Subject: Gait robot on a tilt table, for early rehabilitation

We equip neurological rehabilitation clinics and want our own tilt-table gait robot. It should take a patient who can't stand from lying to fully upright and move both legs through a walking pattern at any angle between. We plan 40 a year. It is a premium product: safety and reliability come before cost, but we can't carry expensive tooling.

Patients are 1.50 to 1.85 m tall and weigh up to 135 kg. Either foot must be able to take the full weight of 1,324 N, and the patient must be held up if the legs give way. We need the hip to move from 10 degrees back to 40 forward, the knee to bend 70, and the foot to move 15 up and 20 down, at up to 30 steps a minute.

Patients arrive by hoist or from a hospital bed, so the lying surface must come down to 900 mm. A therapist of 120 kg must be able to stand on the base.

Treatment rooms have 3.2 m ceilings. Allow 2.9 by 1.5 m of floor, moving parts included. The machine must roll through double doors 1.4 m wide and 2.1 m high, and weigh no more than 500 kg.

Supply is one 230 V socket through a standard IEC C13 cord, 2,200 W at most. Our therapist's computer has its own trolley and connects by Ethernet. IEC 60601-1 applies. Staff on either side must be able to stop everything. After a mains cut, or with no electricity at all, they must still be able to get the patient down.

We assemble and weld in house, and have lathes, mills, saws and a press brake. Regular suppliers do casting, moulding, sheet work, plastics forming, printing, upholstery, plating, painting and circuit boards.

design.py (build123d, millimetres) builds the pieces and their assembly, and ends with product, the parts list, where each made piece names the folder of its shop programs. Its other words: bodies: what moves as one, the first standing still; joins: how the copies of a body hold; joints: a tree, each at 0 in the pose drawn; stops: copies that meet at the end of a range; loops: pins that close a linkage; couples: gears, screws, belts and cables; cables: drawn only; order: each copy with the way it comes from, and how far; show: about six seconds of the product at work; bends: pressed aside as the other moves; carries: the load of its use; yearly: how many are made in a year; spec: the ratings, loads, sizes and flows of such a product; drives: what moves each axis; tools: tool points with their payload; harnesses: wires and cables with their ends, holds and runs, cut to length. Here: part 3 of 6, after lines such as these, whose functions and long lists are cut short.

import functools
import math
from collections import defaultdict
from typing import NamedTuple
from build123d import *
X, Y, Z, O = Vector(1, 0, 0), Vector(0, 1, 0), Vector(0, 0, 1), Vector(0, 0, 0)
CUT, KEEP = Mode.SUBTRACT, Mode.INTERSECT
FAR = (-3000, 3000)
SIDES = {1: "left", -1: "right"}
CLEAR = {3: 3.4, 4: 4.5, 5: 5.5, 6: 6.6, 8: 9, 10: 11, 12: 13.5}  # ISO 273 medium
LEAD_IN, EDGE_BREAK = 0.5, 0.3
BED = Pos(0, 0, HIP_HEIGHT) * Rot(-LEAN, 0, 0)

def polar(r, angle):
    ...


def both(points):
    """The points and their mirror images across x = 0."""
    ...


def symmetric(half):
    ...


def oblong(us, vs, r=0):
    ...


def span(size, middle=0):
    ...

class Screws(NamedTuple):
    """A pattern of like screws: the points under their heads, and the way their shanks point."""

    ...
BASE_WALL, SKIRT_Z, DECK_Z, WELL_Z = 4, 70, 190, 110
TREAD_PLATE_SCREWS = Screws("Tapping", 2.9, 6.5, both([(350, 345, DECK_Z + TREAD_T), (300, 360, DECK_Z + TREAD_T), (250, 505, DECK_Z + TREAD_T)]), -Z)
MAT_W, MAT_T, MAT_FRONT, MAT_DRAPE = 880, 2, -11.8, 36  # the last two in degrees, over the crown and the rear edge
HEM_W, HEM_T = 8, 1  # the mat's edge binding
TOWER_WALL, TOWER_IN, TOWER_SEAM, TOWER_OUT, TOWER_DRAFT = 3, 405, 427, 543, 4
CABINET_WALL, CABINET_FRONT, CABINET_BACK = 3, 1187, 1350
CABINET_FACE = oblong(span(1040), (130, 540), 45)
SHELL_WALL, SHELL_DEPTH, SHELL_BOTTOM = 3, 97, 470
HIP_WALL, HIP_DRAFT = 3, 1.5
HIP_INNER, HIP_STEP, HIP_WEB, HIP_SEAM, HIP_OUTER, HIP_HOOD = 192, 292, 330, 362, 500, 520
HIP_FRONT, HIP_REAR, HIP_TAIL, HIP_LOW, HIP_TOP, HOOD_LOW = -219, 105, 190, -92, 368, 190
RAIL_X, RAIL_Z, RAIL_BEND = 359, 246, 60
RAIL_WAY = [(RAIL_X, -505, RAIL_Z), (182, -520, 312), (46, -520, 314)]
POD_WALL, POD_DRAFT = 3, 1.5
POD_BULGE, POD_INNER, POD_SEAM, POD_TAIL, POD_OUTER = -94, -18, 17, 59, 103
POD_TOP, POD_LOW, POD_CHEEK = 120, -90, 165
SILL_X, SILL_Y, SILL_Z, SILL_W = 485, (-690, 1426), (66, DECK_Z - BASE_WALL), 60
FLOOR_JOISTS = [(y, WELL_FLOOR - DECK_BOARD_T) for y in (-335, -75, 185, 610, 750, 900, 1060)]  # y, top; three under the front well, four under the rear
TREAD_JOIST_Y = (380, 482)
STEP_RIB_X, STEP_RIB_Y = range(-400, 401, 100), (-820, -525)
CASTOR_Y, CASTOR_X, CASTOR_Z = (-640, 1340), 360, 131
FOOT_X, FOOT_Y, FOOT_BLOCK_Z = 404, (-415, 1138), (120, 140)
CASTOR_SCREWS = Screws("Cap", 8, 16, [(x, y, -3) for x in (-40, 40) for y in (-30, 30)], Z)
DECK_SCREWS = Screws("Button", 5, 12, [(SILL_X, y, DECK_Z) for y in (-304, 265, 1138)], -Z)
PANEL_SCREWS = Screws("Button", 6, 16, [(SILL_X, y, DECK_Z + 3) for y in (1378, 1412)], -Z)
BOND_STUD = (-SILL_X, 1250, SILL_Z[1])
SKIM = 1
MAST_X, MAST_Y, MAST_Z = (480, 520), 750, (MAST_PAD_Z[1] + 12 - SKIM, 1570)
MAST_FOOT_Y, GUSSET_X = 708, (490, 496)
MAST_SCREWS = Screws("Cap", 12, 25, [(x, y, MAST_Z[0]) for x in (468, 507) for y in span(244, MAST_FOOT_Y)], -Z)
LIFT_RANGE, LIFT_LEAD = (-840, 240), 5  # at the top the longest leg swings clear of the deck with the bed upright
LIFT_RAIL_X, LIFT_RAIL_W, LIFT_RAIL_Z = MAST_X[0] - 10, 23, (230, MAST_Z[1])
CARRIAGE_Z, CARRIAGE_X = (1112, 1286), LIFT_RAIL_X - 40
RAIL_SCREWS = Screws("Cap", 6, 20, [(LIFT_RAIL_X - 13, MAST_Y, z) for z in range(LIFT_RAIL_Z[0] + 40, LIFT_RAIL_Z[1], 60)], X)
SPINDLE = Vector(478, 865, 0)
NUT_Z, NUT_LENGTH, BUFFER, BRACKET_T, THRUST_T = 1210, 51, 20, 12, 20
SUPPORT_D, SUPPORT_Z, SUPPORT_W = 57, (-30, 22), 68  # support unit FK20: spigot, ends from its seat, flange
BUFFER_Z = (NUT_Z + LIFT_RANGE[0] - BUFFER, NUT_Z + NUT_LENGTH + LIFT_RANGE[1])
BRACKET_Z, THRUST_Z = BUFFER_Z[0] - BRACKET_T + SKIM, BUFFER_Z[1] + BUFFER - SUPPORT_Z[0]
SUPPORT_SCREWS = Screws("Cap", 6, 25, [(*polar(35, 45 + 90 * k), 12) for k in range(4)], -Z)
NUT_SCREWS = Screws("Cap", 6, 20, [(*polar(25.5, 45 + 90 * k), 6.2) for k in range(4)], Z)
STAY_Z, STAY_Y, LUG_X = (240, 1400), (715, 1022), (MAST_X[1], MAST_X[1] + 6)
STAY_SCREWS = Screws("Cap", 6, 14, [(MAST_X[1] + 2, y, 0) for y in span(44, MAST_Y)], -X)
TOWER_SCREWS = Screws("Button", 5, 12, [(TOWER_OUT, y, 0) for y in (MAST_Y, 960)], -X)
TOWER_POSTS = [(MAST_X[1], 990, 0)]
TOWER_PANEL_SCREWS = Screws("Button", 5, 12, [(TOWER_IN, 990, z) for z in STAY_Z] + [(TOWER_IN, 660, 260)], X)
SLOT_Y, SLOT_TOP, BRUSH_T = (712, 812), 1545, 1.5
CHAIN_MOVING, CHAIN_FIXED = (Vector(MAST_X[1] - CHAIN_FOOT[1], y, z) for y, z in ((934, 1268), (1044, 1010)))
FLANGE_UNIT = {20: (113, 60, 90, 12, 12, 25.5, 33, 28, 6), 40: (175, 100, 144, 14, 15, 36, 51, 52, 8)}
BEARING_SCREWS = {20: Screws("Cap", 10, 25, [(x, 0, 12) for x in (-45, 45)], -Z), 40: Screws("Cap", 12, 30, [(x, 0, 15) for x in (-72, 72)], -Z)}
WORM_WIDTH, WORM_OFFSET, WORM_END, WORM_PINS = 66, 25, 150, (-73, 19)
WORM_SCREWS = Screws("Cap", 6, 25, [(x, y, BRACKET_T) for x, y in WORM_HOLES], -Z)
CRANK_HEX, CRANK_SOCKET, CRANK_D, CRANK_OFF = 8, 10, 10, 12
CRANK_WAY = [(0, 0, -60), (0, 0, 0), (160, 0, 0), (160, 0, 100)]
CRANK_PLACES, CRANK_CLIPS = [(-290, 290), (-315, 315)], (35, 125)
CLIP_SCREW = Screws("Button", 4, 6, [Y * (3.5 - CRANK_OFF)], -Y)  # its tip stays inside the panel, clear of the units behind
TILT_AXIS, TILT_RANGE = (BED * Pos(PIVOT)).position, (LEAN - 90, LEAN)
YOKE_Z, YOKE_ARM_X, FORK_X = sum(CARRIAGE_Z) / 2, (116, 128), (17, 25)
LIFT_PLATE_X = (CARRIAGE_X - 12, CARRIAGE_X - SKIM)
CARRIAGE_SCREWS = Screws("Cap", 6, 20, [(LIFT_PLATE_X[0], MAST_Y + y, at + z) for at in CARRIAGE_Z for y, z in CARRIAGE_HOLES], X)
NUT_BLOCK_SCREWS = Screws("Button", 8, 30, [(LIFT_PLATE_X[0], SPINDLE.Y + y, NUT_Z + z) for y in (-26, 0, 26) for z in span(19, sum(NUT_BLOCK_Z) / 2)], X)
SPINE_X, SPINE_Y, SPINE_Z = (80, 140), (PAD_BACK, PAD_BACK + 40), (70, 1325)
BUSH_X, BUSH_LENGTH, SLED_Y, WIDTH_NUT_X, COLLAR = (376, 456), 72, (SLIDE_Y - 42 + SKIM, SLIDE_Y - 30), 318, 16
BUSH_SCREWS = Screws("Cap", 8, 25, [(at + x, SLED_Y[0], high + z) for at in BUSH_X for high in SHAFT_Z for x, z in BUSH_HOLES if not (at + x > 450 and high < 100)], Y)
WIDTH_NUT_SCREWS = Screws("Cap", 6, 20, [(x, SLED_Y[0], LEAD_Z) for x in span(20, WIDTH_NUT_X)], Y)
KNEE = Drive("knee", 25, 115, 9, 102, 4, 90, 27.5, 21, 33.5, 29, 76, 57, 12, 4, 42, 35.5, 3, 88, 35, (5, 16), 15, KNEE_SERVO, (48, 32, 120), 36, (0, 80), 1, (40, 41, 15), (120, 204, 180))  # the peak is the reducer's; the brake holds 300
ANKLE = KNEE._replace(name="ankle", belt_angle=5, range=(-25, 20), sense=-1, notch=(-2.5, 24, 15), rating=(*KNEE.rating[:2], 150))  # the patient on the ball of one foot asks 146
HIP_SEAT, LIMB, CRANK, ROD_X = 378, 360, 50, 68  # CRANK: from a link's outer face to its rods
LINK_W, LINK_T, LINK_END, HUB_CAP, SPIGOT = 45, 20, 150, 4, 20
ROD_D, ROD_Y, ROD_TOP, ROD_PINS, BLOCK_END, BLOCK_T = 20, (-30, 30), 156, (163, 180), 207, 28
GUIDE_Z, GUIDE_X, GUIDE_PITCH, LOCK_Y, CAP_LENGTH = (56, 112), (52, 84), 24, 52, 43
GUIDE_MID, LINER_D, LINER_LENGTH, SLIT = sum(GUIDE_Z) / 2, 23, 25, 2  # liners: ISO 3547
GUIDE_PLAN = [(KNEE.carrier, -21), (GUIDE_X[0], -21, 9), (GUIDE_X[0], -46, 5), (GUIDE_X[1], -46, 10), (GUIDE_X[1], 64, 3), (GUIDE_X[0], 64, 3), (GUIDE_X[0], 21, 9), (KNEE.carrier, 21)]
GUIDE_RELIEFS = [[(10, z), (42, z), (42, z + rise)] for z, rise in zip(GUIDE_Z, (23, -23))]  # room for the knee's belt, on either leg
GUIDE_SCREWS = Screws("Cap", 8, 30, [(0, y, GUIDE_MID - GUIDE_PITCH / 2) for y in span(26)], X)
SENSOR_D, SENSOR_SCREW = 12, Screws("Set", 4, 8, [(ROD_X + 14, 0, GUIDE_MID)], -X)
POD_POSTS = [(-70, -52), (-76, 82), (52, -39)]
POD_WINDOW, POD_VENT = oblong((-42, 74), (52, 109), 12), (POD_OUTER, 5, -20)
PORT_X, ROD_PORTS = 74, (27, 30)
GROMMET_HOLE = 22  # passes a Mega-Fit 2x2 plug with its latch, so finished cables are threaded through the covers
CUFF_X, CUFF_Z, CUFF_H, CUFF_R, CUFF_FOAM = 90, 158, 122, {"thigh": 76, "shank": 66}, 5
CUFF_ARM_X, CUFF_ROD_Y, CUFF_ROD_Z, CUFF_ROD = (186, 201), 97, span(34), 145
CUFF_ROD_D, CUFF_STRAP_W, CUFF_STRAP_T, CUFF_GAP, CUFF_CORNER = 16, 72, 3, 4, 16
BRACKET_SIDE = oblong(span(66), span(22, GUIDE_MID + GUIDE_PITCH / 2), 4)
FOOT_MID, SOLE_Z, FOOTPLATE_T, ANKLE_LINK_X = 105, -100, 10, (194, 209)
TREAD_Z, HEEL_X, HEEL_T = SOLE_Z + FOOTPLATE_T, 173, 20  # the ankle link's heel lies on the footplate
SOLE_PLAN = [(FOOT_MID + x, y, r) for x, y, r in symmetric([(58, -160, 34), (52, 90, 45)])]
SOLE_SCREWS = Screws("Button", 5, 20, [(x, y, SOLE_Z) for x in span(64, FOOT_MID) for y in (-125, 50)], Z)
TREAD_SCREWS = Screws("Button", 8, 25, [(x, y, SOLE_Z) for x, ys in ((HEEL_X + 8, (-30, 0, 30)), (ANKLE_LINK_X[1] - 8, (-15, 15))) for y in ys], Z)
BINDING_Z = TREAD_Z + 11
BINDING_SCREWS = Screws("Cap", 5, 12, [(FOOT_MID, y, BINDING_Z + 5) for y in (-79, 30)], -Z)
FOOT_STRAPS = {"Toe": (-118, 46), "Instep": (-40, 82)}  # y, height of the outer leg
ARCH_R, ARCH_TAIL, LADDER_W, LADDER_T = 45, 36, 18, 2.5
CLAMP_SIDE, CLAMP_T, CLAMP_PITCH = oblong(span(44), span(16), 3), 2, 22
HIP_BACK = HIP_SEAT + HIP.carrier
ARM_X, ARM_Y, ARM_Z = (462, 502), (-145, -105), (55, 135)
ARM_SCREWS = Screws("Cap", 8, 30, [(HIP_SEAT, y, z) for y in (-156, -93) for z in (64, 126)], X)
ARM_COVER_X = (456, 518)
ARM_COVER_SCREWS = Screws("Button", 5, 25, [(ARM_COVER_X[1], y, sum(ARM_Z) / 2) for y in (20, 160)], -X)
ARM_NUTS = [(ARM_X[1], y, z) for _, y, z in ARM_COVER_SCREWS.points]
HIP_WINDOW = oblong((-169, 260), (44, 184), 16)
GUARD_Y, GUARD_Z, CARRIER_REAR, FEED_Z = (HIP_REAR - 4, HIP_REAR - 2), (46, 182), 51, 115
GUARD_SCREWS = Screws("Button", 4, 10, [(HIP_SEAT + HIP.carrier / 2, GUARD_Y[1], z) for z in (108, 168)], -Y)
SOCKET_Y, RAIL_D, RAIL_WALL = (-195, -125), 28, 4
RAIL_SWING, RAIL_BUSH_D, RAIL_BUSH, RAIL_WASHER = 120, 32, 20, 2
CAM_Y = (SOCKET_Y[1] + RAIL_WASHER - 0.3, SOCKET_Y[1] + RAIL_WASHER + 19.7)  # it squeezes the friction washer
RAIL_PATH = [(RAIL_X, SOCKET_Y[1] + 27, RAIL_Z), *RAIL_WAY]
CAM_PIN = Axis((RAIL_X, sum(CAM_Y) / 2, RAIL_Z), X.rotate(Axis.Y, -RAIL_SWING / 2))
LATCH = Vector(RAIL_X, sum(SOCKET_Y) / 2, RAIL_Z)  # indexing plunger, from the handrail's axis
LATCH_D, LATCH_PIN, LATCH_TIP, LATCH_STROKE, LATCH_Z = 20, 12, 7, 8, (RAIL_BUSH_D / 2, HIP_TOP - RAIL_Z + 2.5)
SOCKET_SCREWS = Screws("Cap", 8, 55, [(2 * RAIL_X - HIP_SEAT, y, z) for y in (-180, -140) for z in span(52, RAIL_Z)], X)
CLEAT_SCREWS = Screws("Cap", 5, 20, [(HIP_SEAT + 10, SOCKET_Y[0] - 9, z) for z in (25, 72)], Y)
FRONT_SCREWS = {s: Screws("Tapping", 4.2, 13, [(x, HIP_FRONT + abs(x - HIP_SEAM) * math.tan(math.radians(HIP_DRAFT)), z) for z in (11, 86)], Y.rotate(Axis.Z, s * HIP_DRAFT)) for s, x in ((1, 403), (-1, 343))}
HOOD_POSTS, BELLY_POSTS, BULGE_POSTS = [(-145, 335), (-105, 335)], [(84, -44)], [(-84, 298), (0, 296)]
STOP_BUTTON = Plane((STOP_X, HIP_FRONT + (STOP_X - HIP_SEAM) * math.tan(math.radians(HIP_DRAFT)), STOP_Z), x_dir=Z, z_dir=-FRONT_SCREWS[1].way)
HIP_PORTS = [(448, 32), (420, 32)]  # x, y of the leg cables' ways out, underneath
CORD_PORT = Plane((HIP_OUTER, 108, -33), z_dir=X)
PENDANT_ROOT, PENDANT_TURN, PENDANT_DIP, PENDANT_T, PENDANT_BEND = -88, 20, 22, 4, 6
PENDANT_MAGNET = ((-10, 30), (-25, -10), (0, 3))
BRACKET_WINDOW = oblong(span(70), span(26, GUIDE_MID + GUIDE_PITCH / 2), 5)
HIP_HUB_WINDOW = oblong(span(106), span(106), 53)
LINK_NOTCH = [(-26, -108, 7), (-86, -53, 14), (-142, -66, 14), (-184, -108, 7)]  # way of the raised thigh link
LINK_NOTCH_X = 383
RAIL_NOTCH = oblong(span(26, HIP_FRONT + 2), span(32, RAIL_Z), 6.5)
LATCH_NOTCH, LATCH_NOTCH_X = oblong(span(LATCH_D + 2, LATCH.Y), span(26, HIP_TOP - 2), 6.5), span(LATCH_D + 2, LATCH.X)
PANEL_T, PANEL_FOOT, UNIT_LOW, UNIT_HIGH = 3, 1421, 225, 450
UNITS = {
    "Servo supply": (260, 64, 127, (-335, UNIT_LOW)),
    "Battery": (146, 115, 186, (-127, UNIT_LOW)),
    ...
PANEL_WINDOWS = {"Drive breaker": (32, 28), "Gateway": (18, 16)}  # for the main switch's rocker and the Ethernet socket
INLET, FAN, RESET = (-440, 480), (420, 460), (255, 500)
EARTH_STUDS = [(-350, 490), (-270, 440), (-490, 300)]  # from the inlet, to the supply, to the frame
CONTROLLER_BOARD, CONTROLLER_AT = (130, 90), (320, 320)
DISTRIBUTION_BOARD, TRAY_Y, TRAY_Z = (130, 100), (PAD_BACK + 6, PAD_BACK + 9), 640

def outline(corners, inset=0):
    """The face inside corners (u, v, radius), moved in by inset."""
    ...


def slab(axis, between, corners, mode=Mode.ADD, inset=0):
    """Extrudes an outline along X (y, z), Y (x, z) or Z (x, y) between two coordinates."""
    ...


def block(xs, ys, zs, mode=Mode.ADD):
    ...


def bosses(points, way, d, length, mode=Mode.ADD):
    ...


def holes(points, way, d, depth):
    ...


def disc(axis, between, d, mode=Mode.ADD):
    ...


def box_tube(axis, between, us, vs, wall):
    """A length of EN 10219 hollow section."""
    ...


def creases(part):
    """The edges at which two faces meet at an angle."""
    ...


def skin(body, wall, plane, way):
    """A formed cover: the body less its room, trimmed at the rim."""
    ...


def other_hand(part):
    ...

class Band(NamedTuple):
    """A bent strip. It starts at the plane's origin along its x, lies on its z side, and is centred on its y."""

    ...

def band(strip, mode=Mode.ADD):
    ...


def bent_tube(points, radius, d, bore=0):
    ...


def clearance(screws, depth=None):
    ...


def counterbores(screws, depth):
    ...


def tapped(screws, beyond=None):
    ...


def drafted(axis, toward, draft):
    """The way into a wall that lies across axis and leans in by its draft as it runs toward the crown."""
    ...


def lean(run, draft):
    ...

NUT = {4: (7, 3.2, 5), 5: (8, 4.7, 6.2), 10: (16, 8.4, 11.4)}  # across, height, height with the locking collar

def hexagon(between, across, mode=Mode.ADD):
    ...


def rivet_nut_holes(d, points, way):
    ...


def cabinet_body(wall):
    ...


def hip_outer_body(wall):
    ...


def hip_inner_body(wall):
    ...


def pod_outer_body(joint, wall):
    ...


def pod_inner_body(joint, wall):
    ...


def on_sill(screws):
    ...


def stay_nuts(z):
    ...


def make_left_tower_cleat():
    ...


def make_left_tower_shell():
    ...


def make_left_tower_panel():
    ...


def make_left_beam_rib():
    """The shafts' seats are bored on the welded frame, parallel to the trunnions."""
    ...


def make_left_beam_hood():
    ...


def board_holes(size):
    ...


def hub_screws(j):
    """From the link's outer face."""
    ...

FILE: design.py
def make_rod_cap():
    with BuildPart() as cap:
        disc(Z, (0, CAP_LENGTH), 26)
        chamfer(cap.edges().sort_by(Axis.Z)[-1], 1.5)
        disc(Z, FAR, 8.5, CUT)
    return cap.part


def make_guide_block():
    low, high = GUIDE_X
    with BuildPart() as guide:
        slab(Z, GUIDE_Z, GUIDE_PLAN)
        for relief in GUIDE_RELIEFS:
            slab(X, (0, low), relief, CUT)
        holes([(ROD_X, ROD_Y[0], GUIDE_Z[0])], Z, LINER_D, 70)
        holes([(ROD_X, ROD_Y[1], GUIDE_Z[0])], Z, ROD_D, 70)
        holes([(ROD_X, 0, GUIDE_Z[0])], Z, SENSOR_D + 0.2, 70)
        tapped(SENSOR_SCREW.moved(X * 2), 4)
        block(span(SLIT, ROD_X), (ROD_Y[1], 70), FAR, CUT)  # the slit that the lock draws shut
        holes([(high, LOCK_Y, GUIDE_MID)], -X, 8, high - low)
        holes([(high, LOCK_Y, GUIDE_MID)], -X, CLEAR[8], high - ROD_X)
        tapped(GUIDE_SCREWS, 9)
        tapped(GUIDE_SCREWS.moved(Z * GUIDE_PITCH), 9)
    return guide.part


def make_slide_liner():
    with BuildPart() as liner:
        disc(Z, (0, LINER_LENGTH), LINER_D)
        chamfer(liner.edges().sort_by(Axis.Z)[-1], LEAD_IN)
        disc(Z, FAR, ROD_D + 0.06, CUT)
    return liner.part


def make_lock_stud():
    with BuildPart() as stud:
        disc(X, (0, 28), 22)
        fillet(stud.edges().sort_by(Axis.X)[-1], 5)
        disc(X, (-30, 0), 8)
    return stud.part


def make_lock_lever():
    with BuildPart() as lever:
        slab(X, (12, 22), [(y, z, r) for z, y, r in symmetric([(8, 0, 1), (8, -24, 6), (21, -32, 8), (21, -70, 8)])])
        disc(X, FAR, 22, CUT)
    return lever.part


# ---------------------------------------------------------------- Knee and ankle covers


def pod_ports(j):
    """Where the leg cables pass the outer cover, facing out."""
    inset = lean(PORT_X - POD_SEAM, POD_DRAFT)
    tops = [Plane((PORT_X, y, POD_TOP - inset), z_dir=-drafted(-Z, X, POD_DRAFT)) for y in (122, 94)]
    rear = Plane((PORT_X, POD_CHEEK - inset, 80 if j is KNEE else 30), z_dir=-drafted(-Y, X, POD_DRAFT))
    return [*tops, rear] if j is KNEE else [rear]


def port_hole(port):
    holes([port.origin + port.z_dir], -port.z_dir, GROMMET_HOLE, 6)


@functools.cache
def make_left_outer_cover(j):
    with BuildPart() as cover:
        skin(functools.partial(pod_outer_body, j.name), POD_WALL, Plane.YZ.offset(POD_SEAM + 0.3), 1)
        slab(X, (GUIDE_X[1], POD_OUTER + 1), POD_WINDOW, CUT)
        holes([(ROD_X, y, POD_TOP + 1) for y in ROD_Y], -Z, ROD_PORTS[0], 10)
        holes([(ROD_X, 0, POD_TOP + 1)], -Z, 9, 10)  # the length sensor looks up at the link
        holes([(ROD_X, y, POD_LOW - 1) for y in ROD_Y], Z, ROD_PORTS[1], 22)
        holes([(POD_OUTER, *p) for p in POD_POSTS], -X, 5.5, POD_WALL)
        holes([POD_VENT], -X, 4.5, POD_WALL)
        for port in pod_ports(j):
            port_hole(port)
    return cover.part


def hub_window(j):
    return oblong(span(j.od + 3), span(j.od + 3), (j.od + 3) / 2)


@functools.cache
def make_left_inner_cover(j):
    with BuildPart() as cover:
        skin(functools.partial(pod_inner_body, j.name), POD_WALL, Plane.YZ.offset(POD_SEAM - 0.3), -1)
        for window in (hub_window(j), BRACKET_WINDOW):
            slab(X, (POD_INNER - 1, POD_INNER + 5), window, CUT)
        holes([(POD_INNER, *p) for p in POD_POSTS], X, 5.5, POD_WALL)
    return cover.part


def make_grommet(bore):
    with BuildPart() as grommet:
        disc(Z, (0, 2), GROMMET_HOLE + 4)
        disc(Z, (-3, 0), GROMMET_HOLE)
        disc(Z, (-5, -3), GROMMET_HOLE + 3)
        disc(Z, FAR, bore, CUT)
    return grommet.part


# ---------------------------------------------------------------- Cuffs and feet


def make_cuff_bracket(length):
    with BuildPart() as bracket:
        slab(X, (-length, 0), BRACKET_SIDE)
        holes(GUIDE_SCREWS.moved(Z * GUIDE_PITCH).points, -X, 8.5, length)
    return bracket.part


def make_cuff_arm():
    z = GUIDE_MID + GUIDE_PITCH / 2
    with BuildPart() as arm:
        slab(X, CUFF_ARM_X, [(-33, z - 16, 8), (48, z - 16, 20), (CUFF_ROD_Y + 17, CUFF_Z - 34, 15), (CUFF_ROD_Y + 17, CUFF_Z + 34, 12), (CUFF_ROD_Y - 17, CUFF_Z + 34, 12), (CUFF_ROD_Y - 17, CUFF_Z - 4, 15), (26, z + 16, 15), (-33, z + 16, 8)])
        holes(GUIDE_SCREWS.moved(Z * GUIDE_PITCH).points, X, CLEAR[8], 300)
        holes([(0, CUFF_ROD_Y, CUFF_Z + up) for up in CUFF_ROD_Z], X, CUFF_ROD_D, 300)
        holes([(sum(CUFF_ARM_X) / 2, CUFF_ROD_Y + 20, CUFF_Z + up) for up in CUFF_ROD_Z], -Y, 6, 20)
    return arm.part

def make_cuff_rod():
    """Its end sits in the arm, where a set screw goes into its dimple."""
    with BuildPart() as rod:
        disc(X, (-CUFF_ROD, 0), CUFF_ROD_D - 0.04)
        chamfer(rod.edges().filter_by(GeomType.CIRCLE), LEAD_IN)
        holes([((CUFF_ARM_X[0] - CUFF_ARM_X[1]) / 2, CUFF_ROD_D / 2, 0)], -Y, 6.5, 1)
    return rod.part


def make_cuff_shell(limb):
    """The strap runs round its back, in a groove and through a tunnel in the boss."""
    r = CUFF_R[limb]
    with BuildPart() as shell:
        disc(Z, span(96), 2 * r + 10)
        slab(Z, FAR, [(0, 0), polar(400, 40), polar(400, 140)], KEEP)
        slab(X, span(50), oblong((r - 20, CUFF_ROD_Y + 18), span(96), 10))
        disc(Z, FAR, 2 * r, CUT)
        with BuildSketch():
            Circle(r + 2 * CUFF_STRAP_T + 1)
            Circle(r + CUFF_STRAP_T, mode=CUT)
        extrude(amount=CUFF_STRAP_W / 2 + 0.5, both=True, mode=CUT)
        holes([(-30, CUFF_ROD_Y, z) for z in CUFF_ROD_Z], X, CUFF_ROD_D + 0.3, 60)
        holes([(0, CUFF_ROD_Y, z) for z in CUFF_ROD_Z], Y, 7, 20)
    return shell.part


def cuff_wrap(r, width, thickness, start, angle):
    """A band round the limb's axis, with r inside."""
    out = Vector(*polar(1, start))
    return Band(Plane(out * (r + thickness), x_dir=Z.cross(out), z_dir=-out), width, thickness, ((angle, r),))


def cuff_pad(limb):
    return cuff_wrap(CUFF_R[limb] - CUFF_FOAM, CUFF_H, CUFF_FOAM, CUFF_GAP - 90, 360 - 2 * CUFF_GAP)


def make_cuff_pad(limb):
    r = CUFF_R[limb] - CUFF_FOAM / 2
    with BuildPart() as pad:
        band(cuff_pad(limb))
        for side in SIDES:  # round its four corners
            out = Vector(*polar(1, side * (CUFF_GAP + math.degrees(3 / r)) - 90))
            with BuildSketch(Plane(out * r, x_dir=Z.cross(out) * side, z_dir=out)):
                add(outline(oblong((-5, CUFF_CORNER - 3), span(CUFF_H + 2))))
                add(outline(oblong((-3.15, 60), span(CUFF_H + 0.1), CUFF_CORNER)), mode=CUT)
            extrude(amount=2 * CUFF_FOAM, both=True, mode=CUT)
    return pad.part


def cuff_strap(limb):
    """Hook-and-loop tape, one and a half turns round limb and shell; it closes on itself round a thigh of up to 660."""
    r, t = CUFF_R[limb], CUFF_STRAP_T + 0.2
    return cuff_wrap(r, CUFF_STRAP_W, CUFF_STRAP_T, 180, 0)._replace(steps=((180, r + t / 2), (180, r + t), (175, r + 1.5 * t)))


def make_strap_loop():
    with BuildPart() as loop:
        slab(Y, span(1.6), oblong(span(9.4), span(77), 3))
        slab(Y, FAR, oblong(span(9.4), span(77), 3), CUT, 1.6)
    return loop.part


def ankle_link_side():
    r = ANKLE.sensor_d / 2
    return [(-r, TREAD_Z), (r, TREAD_Z), (r, r, r), (-r, r, r)]


def make_ankle_link():
    inner, outer = ANKLE_LINK_X
    with BuildPart() as link:
        slab(X, (HEEL_X, outer), ankle_link_side())
        slab(Y, FAR, oblong((0, inner), (TREAD_Z + HEEL_T, 100), 5), CUT)
        disc(X, FAR, SPIGOT, CUT)
        counterbores(hub_screws(ANKLE).moved(X * outer), 10)
        tapped(TREAD_SCREWS, 5)
    return link.part


def make_footplate():
    with BuildPart() as plate:
        slab(Z, (SOLE_Z, TREAD_Z), [SOLE_PLAN[0], (FOOT_MID + 56, -95, 30), (ANKLE_LINK_X[1], -46, 4), (ANKLE_LINK_X[1], 44, 2), (FOOT_MID + 53, 44, 1), *SOLE_PLAN[1:]])
        clearance(SOLE_SCREWS)
        clearance(TREAD_SCREWS)
    return plate.part


def make_foot_damper():
    with BuildPart() as damper:
        slab(Z, (TREAD_Z, TREAD_Z + 3), SOLE_PLAN, inset=1)
        clearance(SOLE_SCREWS)
    return damper.part


def make_sole_plate():
    with BuildPart() as plate:
        slab(Z, (TREAD_Z + 3, BINDING_Z), SOLE_PLAN)
        slab(Z, FAR, oblong(span(64, FOOT_MID), (-66, 12), 15), CUT)
        tapped(SOLE_SCREWS)
        tapped(BINDING_SCREWS)
    return plate.part


def make_foot_binding():
    plan = oblong(span(116, FOOT_MID), (-175, 92), 46)
    with BuildPart() as binding:
        slab(Z, (BINDING_Z, BINDING_Z + 65), plan)
        slab(Z, (BINDING_Z + 11, 0), plan, CUT, 4)
        slab(X, FAR, [(-200, BINDING_Z + 15), (-155, BINDING_Z + 15, 10), (-135, BINDING_Z + 28, 10), (0, BINDING_Z + 28, 20), (50, BINDING_Z + 70), (-200, BINDING_Z + 70)], CUT)
        counterbores(BINDING_SCREWS, 10)
        for name in FOOT_STRAPS:
            for screws in strap_screws(name):
                holes(strap_inserts(screws), screws.way, 6, 14)
    return binding.part


def foot_strap(name):
    """From the binding's outer side over the shoe; its free end carries the buckle."""
    y, leg = FOOT_STRAPS[name]
    return Band(Plane((FOOT_MID + 62, y, BINDING_Z - 6), x_dir=Z, z_dir=-X), 54, 4, (leg, (135, ARCH_R), ARCH_TAIL))


def buckle_seat(name):
    """Amid the strap's free end, with x toward the ladder's root."""
    (y, leg), out, down = FOOT_STRAPS[name], Vector(-1, 0, 1).normalized(), Vector(-1, 0, -1).normalized()
    return Plane(Vector(FOOT_MID + 58 - ARCH_R, y, BINDING_Z - 6 + leg) + out * (ARCH_R + 4) + down * (ARCH_TAIL / 2), x_dir=down, z_dir=out)


def strap_screws(name):
    """Of the ladder and of the strap."""
    y, z = FOOT_STRAPS[name][0], BINDING_Z + 5.5
    return [Screws("Button", 5, 16, [(FOOT_MID + x, at, z) for at in span(CLAMP_PITCH, y)], way) for x, way in ((-58 - LADDER_T - CLAMP_T, X), (62 + CLAMP_T, -X))]


def strap_inserts(screws):
    return [(FOOT_MID - 58 * screws.way.X, y, z) for _, y, z in screws.points]


def make_strap_clamp():
    with BuildPart() as clamp:
        slab(X, span(CLAMP_T), CLAMP_SIDE)
        holes([(-CLAMP_T, y, 0) for y in span(CLAMP_PITCH)], X, CLEAR[5], 2 * CLAMP_T)
    return clamp.part


def make_foot_strap(name):
    with BuildPart() as strap:
        band(foot_strap(name))
        clearance(strap_screws(name)[1])
    return strap.part


def make_ladder(name):
    """The toothed tongue, from the binding's inner side through the buckle."""
    seat, r = buckle_seat(name).offset(2), 20
    run, bend = (seat.origin.X - FOOT_MID + 58) * math.sqrt(2), r * math.tan(math.pi / 8)
    with BuildPart() as ladder:
        band(Band(seat.shift_origin(seat.origin - seat.x_dir * 40), LADDER_W, LADDER_T, (40 + run - bend, (-45, r), seat.origin.Z - run / math.sqrt(2) - bend - BINDING_Z + 2)))
        with BuildSketch(Plane(seat.origin + seat.z_dir * LADDER_T, x_dir=seat.x_dir, z_dir=-seat.y_dir)):
            with Locations(*((x, 0) for x in range(-36, 18, 3))):
                Polygon((0, 0), (0, -1), (2.5, 0), align=None)
        extrude(amount=LADDER_W / 2 - 2, both=True, mode=CUT)
        slab(X, (FOOT_MID - 58 - LADDER_T, FOOT_MID - 58), oblong(span(CLAMP_PITCH + 20, seat.origin.Y), (BINDING_Z - 6, BINDING_Z + 15), 4))
        clearance(strap_screws(name)[0])
    return ladder.part


def make_buckle():
    """Drawn shut, with its pawl in a tooth; lifting the lever frees the ladder."""
    with BuildPart() as buckle:
        slab(Y, span(26), [(-16, 0), (16, 0), (16, 7, 2), (8, 10), (26, 20, 2), (23, 24, 2), (-8, 14, 6), (-16, 7, 2)])
        block(FAR, span(LADDER_W + 0.4), (2, 2.1 + LADDER_T), CUT)
        slab(Y, span(LADDER_W - 5), [(0, 1 + LADDER_T), (3, 2.2 + LADDER_T), (0, 2.2 + LADDER_T)])
        for side in SIDES:  # heads of its pivots
            bosses([(x, side * 13, z) for x, z in ((-10, 7.5), (1, 10), (12, 5))], Y * side, 4.5, 1)
    return buckle.part


# ---------------------------------------------------------------- Hip arm, handrail and hip covers, in the bed's frame


def make_arm_sled():
    """Its seat for the slide blocks is faced and drilled once the arm is welded on."""
    with BuildPart() as sled:
        slab(Y, SLED_Y, [(334, 34, 8), (512, 34, 8), (512, 278, 8), (365, 278, 10), (345, 304, 8), (296, 304, 8), (296, 270, 8), (334, 240, 15)])
        slab(Y, FAR, oblong((362, 432), (125, 187), 15), CUT)
        clearance(BUSH_SCREWS)
        clearance(WIDTH_NUT_SCREWS)
    return sled.part


def make_arm_tube():
    with BuildPart() as tube:
        box_tube(Y, (ARM_Y[1], SLED_Y[0]), ARM_X, ARM_Z, 3)
        rivet_nut_holes(5, ARM_NUTS, -X)
    return tube.part


def make_arm_stub():
    with BuildPart() as stub:
        box_tube(X, (HIP_BACK + 10, ARM_X[1]), ARM_Y, ARM_Z, 3)
    return stub.part


def make_arm_foot():
    with BuildPart() as foot:
        slab(X, (HIP_BACK, HIP_BACK + 10), oblong((-167, -82), (49, 141), 6))
        tapped(ARM_SCREWS)
    return foot.part


def guard_posts():
    return [(x, CARRIER_REAR, z) for x, _, z in GUARD_SCREWS.points]


def make_belt_guard():
    """Closes the slot by which the hip shell passes the arm."""
    with BuildPart() as guard:
        slab(Y, GUARD_Y, oblong((HIP_SEAM + 1, ARM_COVER_X[0] - 0.5), GUARD_Z, 2))
        slab(Y, FAR, oblong((ARM_X[0] - 17, ARM_X[0]), span(11.5, FEED_Z), 5.75), CUT)  # way of the leg's cable
        clearance(GUARD_SCREWS)
    return guard.part


@functools.cache
def make_left_arm_cover():
    inner, outer = ARM_COVER_X
    with BuildPart() as cover:
        for wall, mode in ((0, Mode.ADD), (3, CUT)):
            with BuildPart(mode=mode) as body:
                slab(Z, (46 + wall, 146 - wall), [(400, -166), (outer, -166, 40), (outer, 260), (400, 260)], inset=wall)
                fillet([e for e in creases(body.part) if e.center().X > 420 and e.center().Y < 250], 16 - wall)
        block((inner, 600), (-200, SLED_Y[1] - 20), FAR, KEEP)
        with BuildPart():  # a recess closes the window above the arm
            side = [(-166, 120), (GUARD_Y[1] + 5, 120), (GUARD_Y[1] + 5, GUARD_Z[1]), (-166, GUARD_Z[1], 15)]
            slab(X, (inner, HIP_OUTER), side)
            slab(X, (inner + 3, HIP_OUTER), side, CUT, 3)
            slab(Z, (144, GUARD_Z[1]), [(inner, -200), (HIP_OUTER - 3, -200), (HIP_OUTER - 3, GUARD_Y[1], 40), (inner, GUARD_Y[1])], KEEP)
        bosses(ARM_COVER_SCREWS.points, -X, 14, outer - ARM_X[1])
        clearance(ARM_COVER_SCREWS)
    return cover.part


def make_rail_socket():
    with BuildPart() as socket:
        block(span(2 * (HIP_SEAT - RAIL_X), RAIL_X), SOCKET_Y, span(70, RAIL_Z))
        holes([(RAIL_X, SOCKET_Y[0], RAIL_Z)], Y, RAIL_BUSH_D, 80)
        holes([LATCH], Z, LATCH_D, 40)
        clearance(SOCKET_SCREWS)
    return socket.part


def make_rail_cam():
    """One flat lies on the hip carrier when the handrail is shut, the other when it is swung open past the upright."""
    r, middle = HIP_SEAT - RAIL_X, Vector(RAIL_X, RAIL_Z)
    corners = [(Vector(r, -45), 2), (Vector(r, r * math.tan(math.radians(RAIL_SWING / 2))), r + 0.3), (Vector(r, 45).rotate(Axis.Z, RAIL_SWING), 2)]
    with BuildPart() as cam:
        slab(Y, CAM_Y, [((middle + p).X, (middle + p).Y, radius) for p, radius in corners])
        holes([(RAIL_X, CAM_Y[0], RAIL_Z)], Y, RAIL_D + 0.1, 30)
        holes([CAM_PIN.position - CAM_PIN.direction * 40], CAM_PIN.direction, 10, 80)
    return cam.part


def make_rail_ring():
    with BuildPart() as ring:
        disc(Z, (0, COLLAR), 45)
        disc(Z, FAR, RAIL_D + 0.04, CUT)
        holes([Z * (COLLAR / 2)], -X, 8, 30)
    return ring.part


def make_latch_barrel():
    low, high = LATCH_Z
    with BuildPart() as barrel:
        disc(Z, LATCH_Z, LATCH_D)
        hexagon((high - 2, high), 32)
        disc(Z, FAR, 6.1, CUT)
        disc(Z, (low, low + 45), LATCH_PIN + 0.05, CUT)
    return barrel.part


def make_latch_pin():
    """Its spring holds it in the handrail. The pull ring is drawn folded down and as one with it."""
    top = LATCH_Z[1]
    with BuildPart() as pin:
        disc(Z, (LATCH_TIP, LATCH_TIP + 40), LATCH_PIN)
        chamfer(pin.edges().sort_by(Axis.Z)[0], LEAD_IN)
        disc(Z, (LATCH_TIP, top), 6)
        disc(Z, (top, top + 6), 14)
        with Locations((0, 17, top + 3)):
            Torus(15, 1.5)
    return pin.part


@functools.cache
def make_left_handrail():
    with BuildPart() as rail:
        bent_tube(RAIL_PATH, RAIL_BEND, RAIL_D, RAIL_D - 2 * RAIL_WALL)
        holes([LATCH], Z, LATCH_PIN + 0.1, RAIL_D)
        holes([CAM_PIN.position - CAM_PIN.direction * 40], CAM_PIN.direction, 10, 80)
    return rail.part


@functools.cache
def make_left_rail_grip():
    tip, before = Vector(RAIL_WAY[-1]), Vector(RAIL_WAY[-2])
    with BuildPart() as grip:
        bent_tube([(RAIL_X, HIP_FRONT - 19, RAIL_Z), *RAIL_WAY], RAIL_BEND, 40, RAIL_D)
        bosses([tip], tip - before, 38, 4)
    return grip.part


def make_rail_collar():
    with BuildPart() as collar:
        with BuildSketch(Plane.XZ):
            with BuildLine():
                Polyline((22, 18), (14.1, 18), (14.1, 0), (32, 0), (32, 1.5))
                RadiusArc((32, 1.5), (22, 18), 22)
            make_face()
        revolve(axis=Axis.Z)
    return collar.part


def make_shell_cleat():
    xs, front = (334, 413), HIP_FRONT + HIP_WALL
    with BuildPart() as cleat:
        slab(Z, (4, 93), [(xs[0], SOCKET_Y[0]), (xs[0], front + lean(xs[0] - HIP_SEAM, HIP_DRAFT)), (HIP_SEAM, front), (xs[1], front + lean(xs[1] - HIP_SEAM, HIP_DRAFT)), (xs[1], SOCKET_Y[0])])
        slab(X, FAR, oblong((front - 0.5, 0), (4, 93), 5), KEEP)
        counterbores(CLEAT_SCREWS, 20)
        for screws in FRONT_SCREWS.values():
            holes(screws.points, screws.way, 3.4, 30)
    return cleat.part


def hip_ports():
    return [Plane((x, y, HIP_LOW + lean(x - HIP_SEAM, HIP_DRAFT)), z_dir=-drafted(Z, X, HIP_DRAFT)) for x, y in HIP_PORTS]


@functools.cache
def make_left_hip_outer_shell():
    with BuildPart() as shell:
        skin(hip_outer_body, HIP_WALL, Plane.YZ.offset(HIP_SEAM + 0.3), 1)
        slab(X, FAR, HIP_WINDOW, CUT)
        slab(X, (HIP_SEAM, RAIL_X + 16), RAIL_NOTCH, CUT)
        slab(X, (HIP_SEAM, LATCH_NOTCH_X[1]), LATCH_NOTCH, CUT)
        slab(X, (HIP_SEAM, LINK_NOTCH_X), LINK_NOTCH, CUT)
        holes([STOP_BUTTON.origin + STOP_BUTTON.z_dir], -STOP_BUTTON.z_dir, 22.3, 6)  # IEC 60947-5-1
        clearance(FRONT_SCREWS[1])
        holes([(HIP_HOOD, *p) for p in HOOD_POSTS] + [(HIP_OUTER, *p) for p in BELLY_POSTS], -X, 6.6, HIP_WALL)
        for port in (*hip_ports(), CORD_PORT):
            port_hole(port)
    return shell.part


@functools.cache
def make_left_hip_inner_shell():
    with BuildPart() as shell:
        skin(hip_inner_body, HIP_WALL, Plane.YZ.offset(HIP_SEAM - 0.3), -1)
        slab(X, (HIP_WEB - 1, HIP_WEB + 5), HIP_HUB_WINDOW, CUT)
        slab(X, (RAIL_X - 16, HIP_SEAM), RAIL_NOTCH, CUT)
        slab(X, (LATCH_NOTCH_X[0], HIP_SEAM), LATCH_NOTCH, CUT)
        slab(X, FAR, LINK_NOTCH, CUT)
        clearance(FRONT_SCREWS[-1])
        holes([(HIP_INNER, *p) for p in BULGE_POSTS], X, 6.6, HIP_WALL)
    return shell.part


def make_stop_body():
    with BuildPart() as body:
        disc(Z, (0, 11), 29.5)
        disc(Z, (-20, 0), 22)
        disc(Z, (0, 11), 20.1, CUT)
    return body.part


def make_stop_head():
    with BuildPart() as head:
        disc(Z, (17, 39), 36)
        fillet(head.edges().sort_by(Axis.Z)[-1], 5)
        disc(Z, (5, 17), 20)
    return head.part


def make_stop_contacts():
    with BuildPart() as contacts:
        block(span(38), span(28), (-47, -14))
        disc(Z, (-20, 0), 22, CUT)
    return contacts.part


def pendant_bracket():
    y, z = HOOD_POSTS[0]
    return Band(Plane((HIP_HOOD, y - 12, z + 8), x_dir=Y, z_dir=X), 40, PENDANT_T, (PENDANT_ROOT - y + 12, (PENDANT_TURN, PENDANT_BEND), 102))


def make_pendant_bracket():
    with BuildPart() as bracket:
        band(pendant_bracket())
        holes([(HIP_HOOD, *p) for p in HOOD_POSTS], X, CLEAR[5], PENDANT_T)
    return bracket.part


def make_pendant():
    with BuildPart() as case:
        slab(Z, (0, 13), oblong(span(140), span(56), 5))
        slab(Z, (12, 13), oblong(span(126), span(46), 2), CUT)
        block(*PENDANT_MAGNET, CUT)
    return case.part


def make_pendant_magnet():
    with BuildPart() as magnet:
        block(*PENDANT_MAGNET)
    return magnet.part


def make_pendant_keys():
    with BuildPart() as keys:
        slab(Z, (12, 13), oblong(span(126), span(46), 2))
        bosses([(x, y, 13) for x in (-45, -20, 5, 30) for y in span(20)], Z, 13, 0.8)
    return keys.part


def make_insert(d, thread_d, length):
    with BuildPart() as insert:
        disc(Z, (-length, 0), d)
        disc(Z, FAR, thread_d, CUT)
    return insert.part


def make_tie_mount():
    with BuildPart() as mount:
        slab(Z, (0, 1.5), oblong(span(19), span(19), 2))
        block(span(10), span(6), (1.5, 5))
        block(span(5.5), FAR, (1.5, 3.6), CUT)
    return mount.part


def make_frame_stud():
    with BuildPart() as stud:
        disc(Z, (0, NUT[5][1]), 12)
        disc(Z, (0, 16), 5)
    return stud.part


# ---------------------------------------------------------------- Electrics


def on_panel(x, z):
    """On the panel's inner face, with y up and z into the cabinet."""
    return Plane((x, CABINET_BACK, z), x_dir=X, z_dir=-Y).location


def unit_screws(name):
    return Screws("Button", 4, 10, [(0, y, -PANEL_T) for y in (15, UNITS[name][2] - 15)], Z)


def panel_window(name, x=0, z=0):
    wide, high = PANEL_WINDOWS[name]
    return oblong(span(wide, x), span(high, z + UNITS[name][2] / 2), 2)


FAN_SCREWS = Screws("Cap", 4, 35, [(x, y, 25) for x in span(71.5) for y in span(71.5)], -Z)
INLET_SCREWS = Screws("Cap", 3, 6, [(x, 0, -PANEL_T - 3) for x in span(40)], Z)
CABINET_POSTS = both([(475, CABINET_BACK, 400), (153, CABINET_BACK, 217)])


def make_electrical_panel(edge_break=EDGE_BREAK):
    """The edges of its two ends are broken all the way round the bend."""

    def at(place, screws):
        return screws._replace(points=[(on_panel(*place) * Pos(p)).position for p in screws.points], way=-Y * screws.way.Z)

    with BuildPart() as panel:
        band(panel_fold())
        if edge_break:
            chamfer(panel.faces().filter_by(Axis.X).edges(), edge_break)
        slab(Y, FAR, [(-520, 0), (520, 0), *CABINET_FACE[2:]], KEEP)
        for name, (_, _, _, *places) in UNITS.items():
            for place in places:
                clearance(at(place, unit_screws(name)))
        for name in PANEL_WINDOWS:
            slab(Y, FAR, panel_window(name, *UNITS[name][3]), CUT)
        holes([(RESET[0], CABINET_BACK, RESET[1])], Y, 22.3, PANEL_T)  # IEC 60947-5-1
        clearance(at(FAN, FAN_SCREWS))
        tapped(at(INLET, INLET_SCREWS))
        holes(crank_clips(), -Y, CLIP_SCREW.d, CRANK_OFF + PANEL_T)
        tapped(at(CONTROLLER_AT, Screws("Cap", 3, 6, board_holes(CONTROLLER_BOARD), -Z)))
        holes([*CABINET_POSTS, *((x, CABINET_BACK, z) for x, z in EARTH_STUDS)], Y, CLEAR[5], PANEL_T)
        slab(Y, FAR, oblong(span(27.5, INLET[0]), span(47.5, INLET[1]), 2), CUT)  # IEC 60320 C14 inlet
        for x, z, count, high in ((*FAN, 6, 60), (-140, 485, 16, 50)):  # air out and in
            for k in range(count):
                slab(Y, FAR, oblong(span(5, x + 10 * k - 5 * (count - 1)), span(high, z), 2.5), CUT)
        holes(both(PANEL_SCREWS.points), -Z, 7, PANEL_T)
    return panel.part


def panel_fold():
    top = CABINET_FACE[2][1]
    return Band(Plane((0, CABINET_BACK, top), x_dir=-Z, z_dir=Y), 1040, PANEL_T, (top - DECK_Z - 2 * PANEL_T, (90, PANEL_T), PANEL_FOOT - CABINET_BACK - 2 * PANEL_T))


def make_cabinet_cover():
    with BuildPart() as cover:
        skin(cabinet_body, CABINET_WALL, Plane.XZ.offset(0.5 - CABINET_BACK), 1)
        holes([(x, CABINET_FRONT, z) for x, _, z in CABINET_POSTS], Y, 7, CABINET_WALL)
        split(bisect_by=Plane.XY.offset(DECK_Z + 1))
    return cover.part


def make_unit(name):
    width, depth, height, *_ = UNITS[name]
    with BuildPart() as unit:
        block(span(width), (0, height), (0, depth))
        chamfer(unit.edges().group_by(Axis.Z)[-1], 2)
        tapped(unit_screws(name), 2)
        if name in PANEL_WINDOWS:
            slab(Z, (-PANEL_T - 1, 0), panel_window(name), inset=0.4)
        if name == "Drive breaker":
            slab(X, span(26), [(height / 2 + y, -PANEL_T - z) for y, z in ((-11, 0), (-11, 2), (0, 3), (11, 8), (11, 0))])
        if name == "Gateway":
            block(span(12), span(8.5, height / 2), (-PANEL_T - 1, 11), CUT)  # RJ45
    return unit.part


def make_reset_button():
    with BuildPart() as button:
        disc(Z, (0, 9), 29.5)
        disc(Z, (8, 9), 23, CUT)
        disc(Z, (-40, 0), 22)
    return button.part


def make_mains_inlet():
    with BuildPart() as inlet:
        slab(Z, (-PANEL_T - 3, -PANEL_T), oblong(span(50), span(52), 6))
        slab(Z, (-PANEL_T, 40), oblong(span(27), span(47), 2))
        clearance(INLET_SCREWS, 3)
    return inlet.part


def make_fan():
    with BuildPart() as fan:
        slab(Z, (0, 25), oblong(span(80), span(80), 4))
        disc(Z, FAR, 76, CUT)
        disc(Z, (0, 22), 32)
        block(span(78), span(4), (0, 3))
        block(span(4), span(78), (0, 3))
        clearance(FAN_SCREWS)
    return fan.part


def make_board_tray():
    with BuildPart() as tray:
        slab(Y, TRAY_Y, oblong(span(2 * SPINE_X[0]), (SHELL_BOTTOM + 10, TRAY_Z + 150)))
        holes([(x, TRAY_Y[0], TRAY_Z + z) for x, z, _ in board_holes(DISTRIBUTION_BOARD)], Y, 3, 3)
    return tray.part


def crank_clips():
    return [(x + along, CABINET_BACK + PANEL_T + CRANK_OFF, z) for x, z in CRANK_PLACES for along in CRANK_CLIPS]


def make_hand_crank():
    """Its ratchet lets it work beside the raised bed, where it cannot go round; it is drawn as one piece."""
    tip = CRANK_WAY[0][2]
    with BuildPart() as crank:
        bent_tube(CRANK_WAY, 15, CRANK_D)
        disc(Z, (tip, tip + 16), 22)
        hexagon((tip - CRANK_SOCKET - 2, tip), CRANK_HEX)
    return crank.part


def make_crank_clip():
    with BuildPart() as clip:
        slab(X, span(12), oblong((-CRANK_OFF, 4), span(13), 1))
        disc(X, FAR, CRANK_D, CUT)
        slab(X, FAR, [(y, z) for z, y in symmetric([(4.3, CLIP_SCREW.points[0].Y), (4.3, 2.5), (5.8, 5)])], CUT)
        clearance(CLIP_SCREW)
    return clip.part


# ---------------------------------------------------------------- Right-hand pieces


def make_right_tower_shell():
    return other_hand(make_left_tower_shell())


def make_right_tower_cleat():
    return other_hand(make_left_tower_cleat())


def make_right_tower_panel():
    return other_hand(make_left_tower_panel())


def make_right_beam_rib():
    return other_hand(make_left_beam_rib())


def make_right_beam_hood():
    return other_hand(make_left_beam_hood())


def make_right_outer_cover(j):
    return other_hand(make_left_outer_cover(j))


def make_right_inner_cover(j):
    return other_hand(make_left_inner_cover(j))


def make_right_arm_cover():
    return other_hand(make_left_arm_cover())


def make_right_handrail():
    return other_hand(make_left_handrail())


def make_right_rail_grip():
    return other_hand(make_left_rail_grip())


def make_right_hip_outer_shell():
    return other_hand(make_left_hip_outer_shell())


def make_right_hip_inner_shell():
    return other_hand(make_left_hip_inner_shell())


# ---------------------------------------------------------------- Where each copy sits, in the order of assembly

# Screws, set screws and keepers that have no lock nut go in with medium threadlocker; those of the joints are grade 12.9.
PLACES, BODIES, JOINS, BENCHES = defaultdict(list), defaultdict(list), [], [[]]
JOINTS, STOPS, COUPLES, DRIVES, LOOPS, TOOLS, CORDS, BENDS = [], [], [], [], [], [], [], []


def facing(point, way, across=None):
    """The place of a piece whose z points that way."""
    return Plane(point, x_dir=across or (Y if abs(way.X) > 0.9 else (X - way * way.X)), z_dir=way).location


def step(copies, come, travel, then=(), **more):
    way_in = {"path": [come * travel, *then]} if then else {"from": come, "travel": travel}
    BENCHES[-1].append({"put": list(copies), **way_in, **more})


def join(how, these, *those):
    JOINS.extend([a, b, how] for a in these for others in those for b in others)


def start_group():
    BENCHES.append([])


def end_group(name, come, travel):
    steps = BENCHES.pop()
    BENCHES[-1].append({"group": name, "steps": steps})
    step(["@" + name], come, travel)


class Site(NamedTuple):
    """A body and the frame that its pieces are drawn in; on the right side the frame is mirrored."""

    body: str
    frame: Location = Location()
    side: int = 1

    def on(self, body=None, at=Location(), side=None):
        return Site(body or self.body, self.frame * at, side or self.side)

    def point(self, p):
        x, y, z = (self.frame * Pos(Vector(p))).position
        return Vector(self.side * x, y, z)

    def way(self, v):
        return self.point(v) - self.point(O)

    def handed(self, name):
        return f"{SIDES[self.side].title()} {name}"

    def put(self, name, *places, even=(X, 0)):
        """Places copies. even: the plane about which the piece is symmetric, so that it serves on both sides."""
        copies, (normal, middle) = [], even
        for at in places or [Location()]:
            o, x, z = (self.on(at=at).point(p if self.side > 0 else p - normal * (2 * (p.dot(normal) - middle))) for p in (O, X, Z))
            PLACES[name].append(Plane(o, x_dir=x - o, z_dir=z - o).location)
            copies.append(f"{name}-{len(PLACES[name])}")
        BODIES[self.body].extend(copies)
        return copies

    def fit(self, name, come, travel, *places, even=(X, 0), singly=False, then=(), **more):
        copies = self.put(name, *places, even=even)
        for batch in [[copy] for copy in copies] if singly else [copies]:
            step(batch, self.way(come), travel, [self.way(move) for move in then], **more)
        return copies

    def lay(self, name, how, *places, even=(X, 0)):
        BENCHES[-1].append({"put": (copies := self.put(name, *places, even=even)), "in_place": how})
        return copies

    def screw(self, s, **more):
        size = f"{'' if s.kind == 'Tapping' else 'M'}{s.d}x{s.length:g}"
        return self.fit(f"{s.kind} screw {size}", -s.way, s.length + 2, *(facing(p, -s.way) for p in s.points), **more)

    def standoffs(self, d, length, points, way, **more):
        return self.fit(f"Standoff M{d}x{length:g}", way, 2 * d, *(facing(p, way) for p in points), singly=length > 50, **more)

    def rivet_nuts(self, d, points, way, host, **more):
        join("crimp", self.fit(f"Rivet nut M{d}", -way, 16, *(facing(p, way) for p in points), **more), host)

    def pins(self, name, length, middles, way, *gripped, **more):
        join("press", self.fit(name, way, length + 2, *(facing(Vector(p) - way * (length / 2), way) for p in middles), **more), *gripped)

    def via(self, *points):
        return [self.point(p) for p in points]

    def end(self, copy, by, at, out, row=None, **more):
        return {"on": copy, "by": by, "at": self.point(at), "out": self.way(out), **({"row": self.way(row)} if row else {}), **more}

    def tie(self, host, at, normal, along, d, then=()):
        """Sticks a mount on the host, and gives the hold of a bundle d across that is tied to it."""
        join("glue", mount := self.fit("Tie mount", normal, 8, facing(at, normal, along), then=then), [host])
        return {"tie": mount[0], "at": self.point(Vector(at) + normal * (5.2 + d / 2)), "along": self.way(along)}

    def joint(self, name, kind, moves, at, axis, **more):
        JOINTS.append({"name": name, "type": kind, "on": self.body, "moves": moves.body, "at": self.point(at), "axis": self.way(axis), **more})


def flange_bearing(site, turning, bore, wall=0):
    """A bearing unit on the site's origin; its inner ring turns with another body. On a thin wall it is bolted through."""
    step([*site.put(f"Bearing housing {bore}"), *site.on(turning.body).put(f"Bearing inner ring {bore}")], site.way(Z), 60)
    screws = BEARING_SCREWS[bore]
    site.screw(screws._replace(length=screws.length + 5 * bool(wall)))
    if wall:
        site.fit(f"Lock nut M{screws.d}", -Z, 15, *(facing((x, 0, -wall), -Z, Y) for x, _, _ in screws.points), then=[Y * -100])


def grub_screw(site, bore):
    *_, high, _, grub = FLANGE_UNIT[bore]
    site.screw(Screws("Set", grub, grub, [(0, bore / 2 + grub, high - 0.65 * grub)], -Y))


def stop_button(button, wall):
    step(button.put("Emergency stop body") + button.put("Emergency stop head"), button.way(Z), 30)
    button.fit("Emergency stop nut", -Z, 20, Pos(Z * (-wall - 6)))
    button.fit("Emergency stop contacts", -Z, 10)


BASE, YOKE, BACK = Site("base"), Site("yoke"), Site("bed", BED)
EACH_SIDE = [BASE.on(side=side) for side in SIDES]

def lay_out_base():
    sills = BASE.fit("Base sill", Z, 50)
    joists = BASE.fit("Floor joist", -X, 50, *(Pos(0, *at) for at in FLOOR_JOISTS))
    joists += BASE.fit("Tread joist", -X, 50, *(Pos(0, y, SILL_Z[1]) for y in TREAD_JOIST_Y))
    joists += BASE.fit("Base joist", -X, 50, *(Pos(0, y, SILL_Z[1] - 40) for y in CASTOR_Y))
    sills += BASE.on(side=-1).fit("Base sill", X, 50, even=(X, SILL_X))
    join("weld", joists, sills)  # MAG fillet welds, as on all frames
    for base, sill in zip(EACH_SIDE, sills):
        for y in FOOT_Y:
            join("weld", base.fit("Foot doubler", -X, 30, Pos(Y * y), even=(Y, 0)), [sill], base.fit("Foot block", -X, 30, Pos(FOOT_X, y), even=(Y, 0)))
        join("weld", [sill], base.fit("Mast pad", Z, 30, even=(Y, MAST_FOOT_Y)))
        for y, joist in zip(CASTOR_Y, joists[-2:]):
            join("weld", [joist], base.fit("Castor pad", -Z, 30, Pos(CASTOR_X, y, CASTOR_Z)))
    join("weld", BASE.fit("Step rib", Z, 50, *(Pos(X * x) for x in STEP_RIB_X)), joists[-2:-1])
    join("weld", BASE.fit("Frame stud", Z, 20, Pos(BOND_STUD)), sills[1:])
    join("glue", BASE.fit("Deck board", Z, 150), joists[:3])
    join("glue", BASE.fit("Rear deck board", Z, 150), joists[3:7])
    for base, sill in zip(EACH_SIDE, sills):
        for screws in (DECK_SCREWS, PANEL_SCREWS):
            base.rivet_nuts(screws.d, on_sill(screws), -Z, [sill])
        for y in CASTOR_Y:
            castor = base.on(at=Pos(CASTOR_X, y, CASTOR_Z))
            step(castor.put("Castor fork", even=(Y, 0)) + castor.put("Castor wheel", Pos(-38, 0, -78)), -Z, 30)
            castor.screw(CASTOR_SCREWS, then=[Z * -120])
        base.fit("Levelling foot", -Z, 90, *(Pos(FOOT_X, y) for y in FOOT_Y))
    cover = BASE.fit("Base cover", Z, 200)
    for base in EACH_SIDE:
        base.screw(DECK_SCREWS)
    start_group()
    mat = BASE.fit("Step mat", Z, 30)
    join("sew", mat, BASE.fit("Mat side hem", Z, 10, *(Pos(X * x) for x in span(MAT_W - HEM_W))), BASE.fit("Mat front hem", Z, 10))
    end_group("Bound mat", Z, 30)
    join("glue", mat, cover)
    BASE.fit("Tread plate", Z, 30)
    BASE.screw(TREAD_PLATE_SCREWS)


def lay_out_mast(base):
    start_group()
    foot = base.fit("Mast foot", Z, 30, even=(Y, MAST_FOOT_Y))
    mast = base.fit("Mast", Z, 30, even=(Y, MAST_Y))
    gusset = base.fit("Mast gusset", -Y, 30, even=(X, sum(GUSSET_X) / 2))
    bracket = base.fit("Spindle bracket", Y, 30, Pos(SPINDLE + Z * BRACKET_Z))
    thrust = base.fit("Thrust bracket", Y, 30, Pos(SPINDLE + Z * THRUST_Z))
    web, lug = (base.fit(name, X, 30, even=(X, sum(LUG_X) / 2)) for name in ("Thrust gusset", "Mast lug"))
    join("weld", mast, foot, gusset, bracket, thrust, web, lug, base.fit("Rail seat", -X, 30, even=(Z, sum(LIFT_RAIL_Z) / 2)))
    join("weld", gusset, foot)
    join("weld", web, thrust)
    for z in (*STAY_Z, CHAIN_FIXED.Z) if base.side > 0 else STAY_Z:
        base.rivet_nuts(STAY_SCREWS.d, stay_nuts(z), -X, mast)
    end_group(base.handed("mast"), Z, 100)
    base.screw(MAST_SCREWS._replace(points=MAST_SCREWS.points[2:]))  # drawn tight once the yoke has been run down between the masts
    base.screw(MAST_SCREWS._replace(points=MAST_SCREWS.points[:2]), then=[X * -100])
    carriages = base.on("yoke").put("Lift carriage", *(Pos(Z * z) for z in CARRIAGE_Z), even=(Y, MAST_Y))
    step(base.put("Lift rail", even=(Y, MAST_Y)) + carriages, base.way(-X), 50)
    base.screw(RAIL_SCREWS._replace(points=RAIL_SCREWS.points[:13]))
    base.screw(RAIL_SCREWS._replace(points=RAIL_SCREWS.points[13:]), aside={carriage: Z * -400 for carriage in carriages})
    return bracket


def lay_out_yoke():
    start_group()
    tube = YOKE.fit("Yoke tube", Z, 30)
    for name, xs, come, travel in (("Yoke tail", FORK_X, Y, 30), ("Yoke arm", YOKE_ARM_X, X, 320), ("Lift plate", LIFT_PLATE_X, X, 30)):
        for side in SIDES:
            join("weld", tube, YOKE.on(side=side).fit(name, come, travel, even=(X, sum(xs) / 2)))
    end_group("Yoke", -Y, 400)
    for side in SIDES:
        YOKE.on(side=side).fit("Carriage shim", -Y, 70, *(Pos(Z * z) for z in CARRIAGE_Z), even=(Y, MAST_Y))
        YOKE.on(side=side).screw(CARRIAGE_SCREWS)
    BASE.joint("lift", "slide", YOKE, (CARRIAGE_X, MAST_Y, YOKE_Z), Z, range=LIFT_RANGE, after={"tilt": TILT_RANGE[0]})  # right down only when lying; else its encoders and the length sensors keep the feet off the deck


def lay_out_lift_drive(base, bracket):
    name = f"{SIDES[base.side]} lift screw"
    fixed = base.on(at=Pos(SPINDLE))
    spindle, nut_site = fixed.on(name, Rot(0, 0, 90)), fixed.on("yoke", Pos(Z * NUT_Z))
    start_group()
    screw, nut = spindle.put("Ball screw"), nut_site.put("Ball nut")
    step(screw + nut, Z, 30)
    nut_site.fit("Nut block", Z, 380, even=(Y, 0))
    nut_site.screw(NUT_SCREWS)
    buffers = fixed.fit("Lift buffer", -Z, 130, Pos(Z * BUFFER_Z[0])) + fixed.fit("Lift buffer", Z, 100, Pos(Z * BUFFER_Z[1]))
    spindle.fit("Spindle key", Y, 10)  # the gear motor slides on it, so only the support holds the screw lengthwise
    low = fixed.on(at=Pos(Z * BRACKET_Z) * Rot(0, 0, 90))
    case, shaft = low.put("Gear motor", Pos(Z * -WORM_WIDTH) * Rot(180, 0, 0), even=(Z, -WORM_WIDTH / 2)), low.on(name).put("Gear motor shaft")
    step(case + shaft, -Z, 110)
    end_group(base.handed("spindle"), Y, 140)
    top = fixed.on(at=Pos(Z * THRUST_Z))
    step((support := top.put("Screw support")) + top.on(name).put("Screw support rings", Pos(Z * SUPPORT_Z[0])), Z, 70)
    top.screw(SUPPORT_SCREWS)
    top.on(name).fit("Spindle nut", Z, 20, Pos(Z * SUPPORT_Z[1]))
    base.on("yoke").fit("Nut block shim", Y, 100, even=(Y, SPINDLE.Y))
    base.on("yoke").screw(NUT_BLOCK_SCREWS)
    for buffer, seat, end in zip(buffers, bracket + support, LIFT_RANGE):
        join("glue", [buffer], [seat])
        STOPS.append({"joint": "lift", "at": end, "between": [nut[0], buffer]})
    low.screw(WORM_SCREWS.moved(Z * -SKIM), then=[Y * -120])
    fixed.joint(name, "hinge", spindle, Z * THRUST_Z, Z)
    COUPLES.append({"follows": name, "drive": "lift", "ratio": -360 / LIFT_LEAD, "between": screw + nut, "unit": True})
    return case + shaft


def lay_out_towers():
    brackets = [lay_out_mast(base) for base in EACH_SIDE]
    lay_out_yoke()
    motors = [lay_out_lift_drive(base, bracket) for base, bracket in zip(EACH_SIDE, brackets)]
    DRIVES.append({"joint": "lift", "by": motors[0], "rated": 6000, "peak": 9000, "speed": 20, "brake": True})
    for base in EACH_SIDE:
        for z in STAY_Z:
            stay = base.on(at=Pos(Z * z))
            tube = stay.fit("Cover stay", X, 30, even=(Z, 0))
            stay.rivet_nuts(5, TOWER_SCREWS.moved(X * -TOWER_WALL).points, -X, tube)
            stay.rivet_nuts(5, TOWER_POSTS, X, tube, then=[X * -150, Y * 60])
            stay.screw(STAY_SCREWS)
        for x, points in ((MAST_X[1], TOWER_PANEL_SCREWS.points[:-1]), (GUSSET_X[0], TOWER_PANEL_SCREWS.points[-1:])):
            base.standoffs(5, x - TOWER_IN - TOWER_WALL, [(x, y, z) for _, y, z in points], -X, then=[X * -120, Y * 60])
        if base.side > 0:
            lay_out_chain()
        start_group()
        panel = base.fit(base.handed("tower panel"), X, 30)
        for name in ("Front slot brush", "Rear slot brush"):
            join("glue", brush := base.fit(name, X, 30, even=(X, TOWER_IN + TOWER_WALL + BRUSH_T / 2)), panel)
            BENDS.append([brush[0], "Yoke tube-1"])
        end_group(base.handed("tower panel"), Z, 1450)
        base.screw(TOWER_PANEL_SCREWS, singly=True)
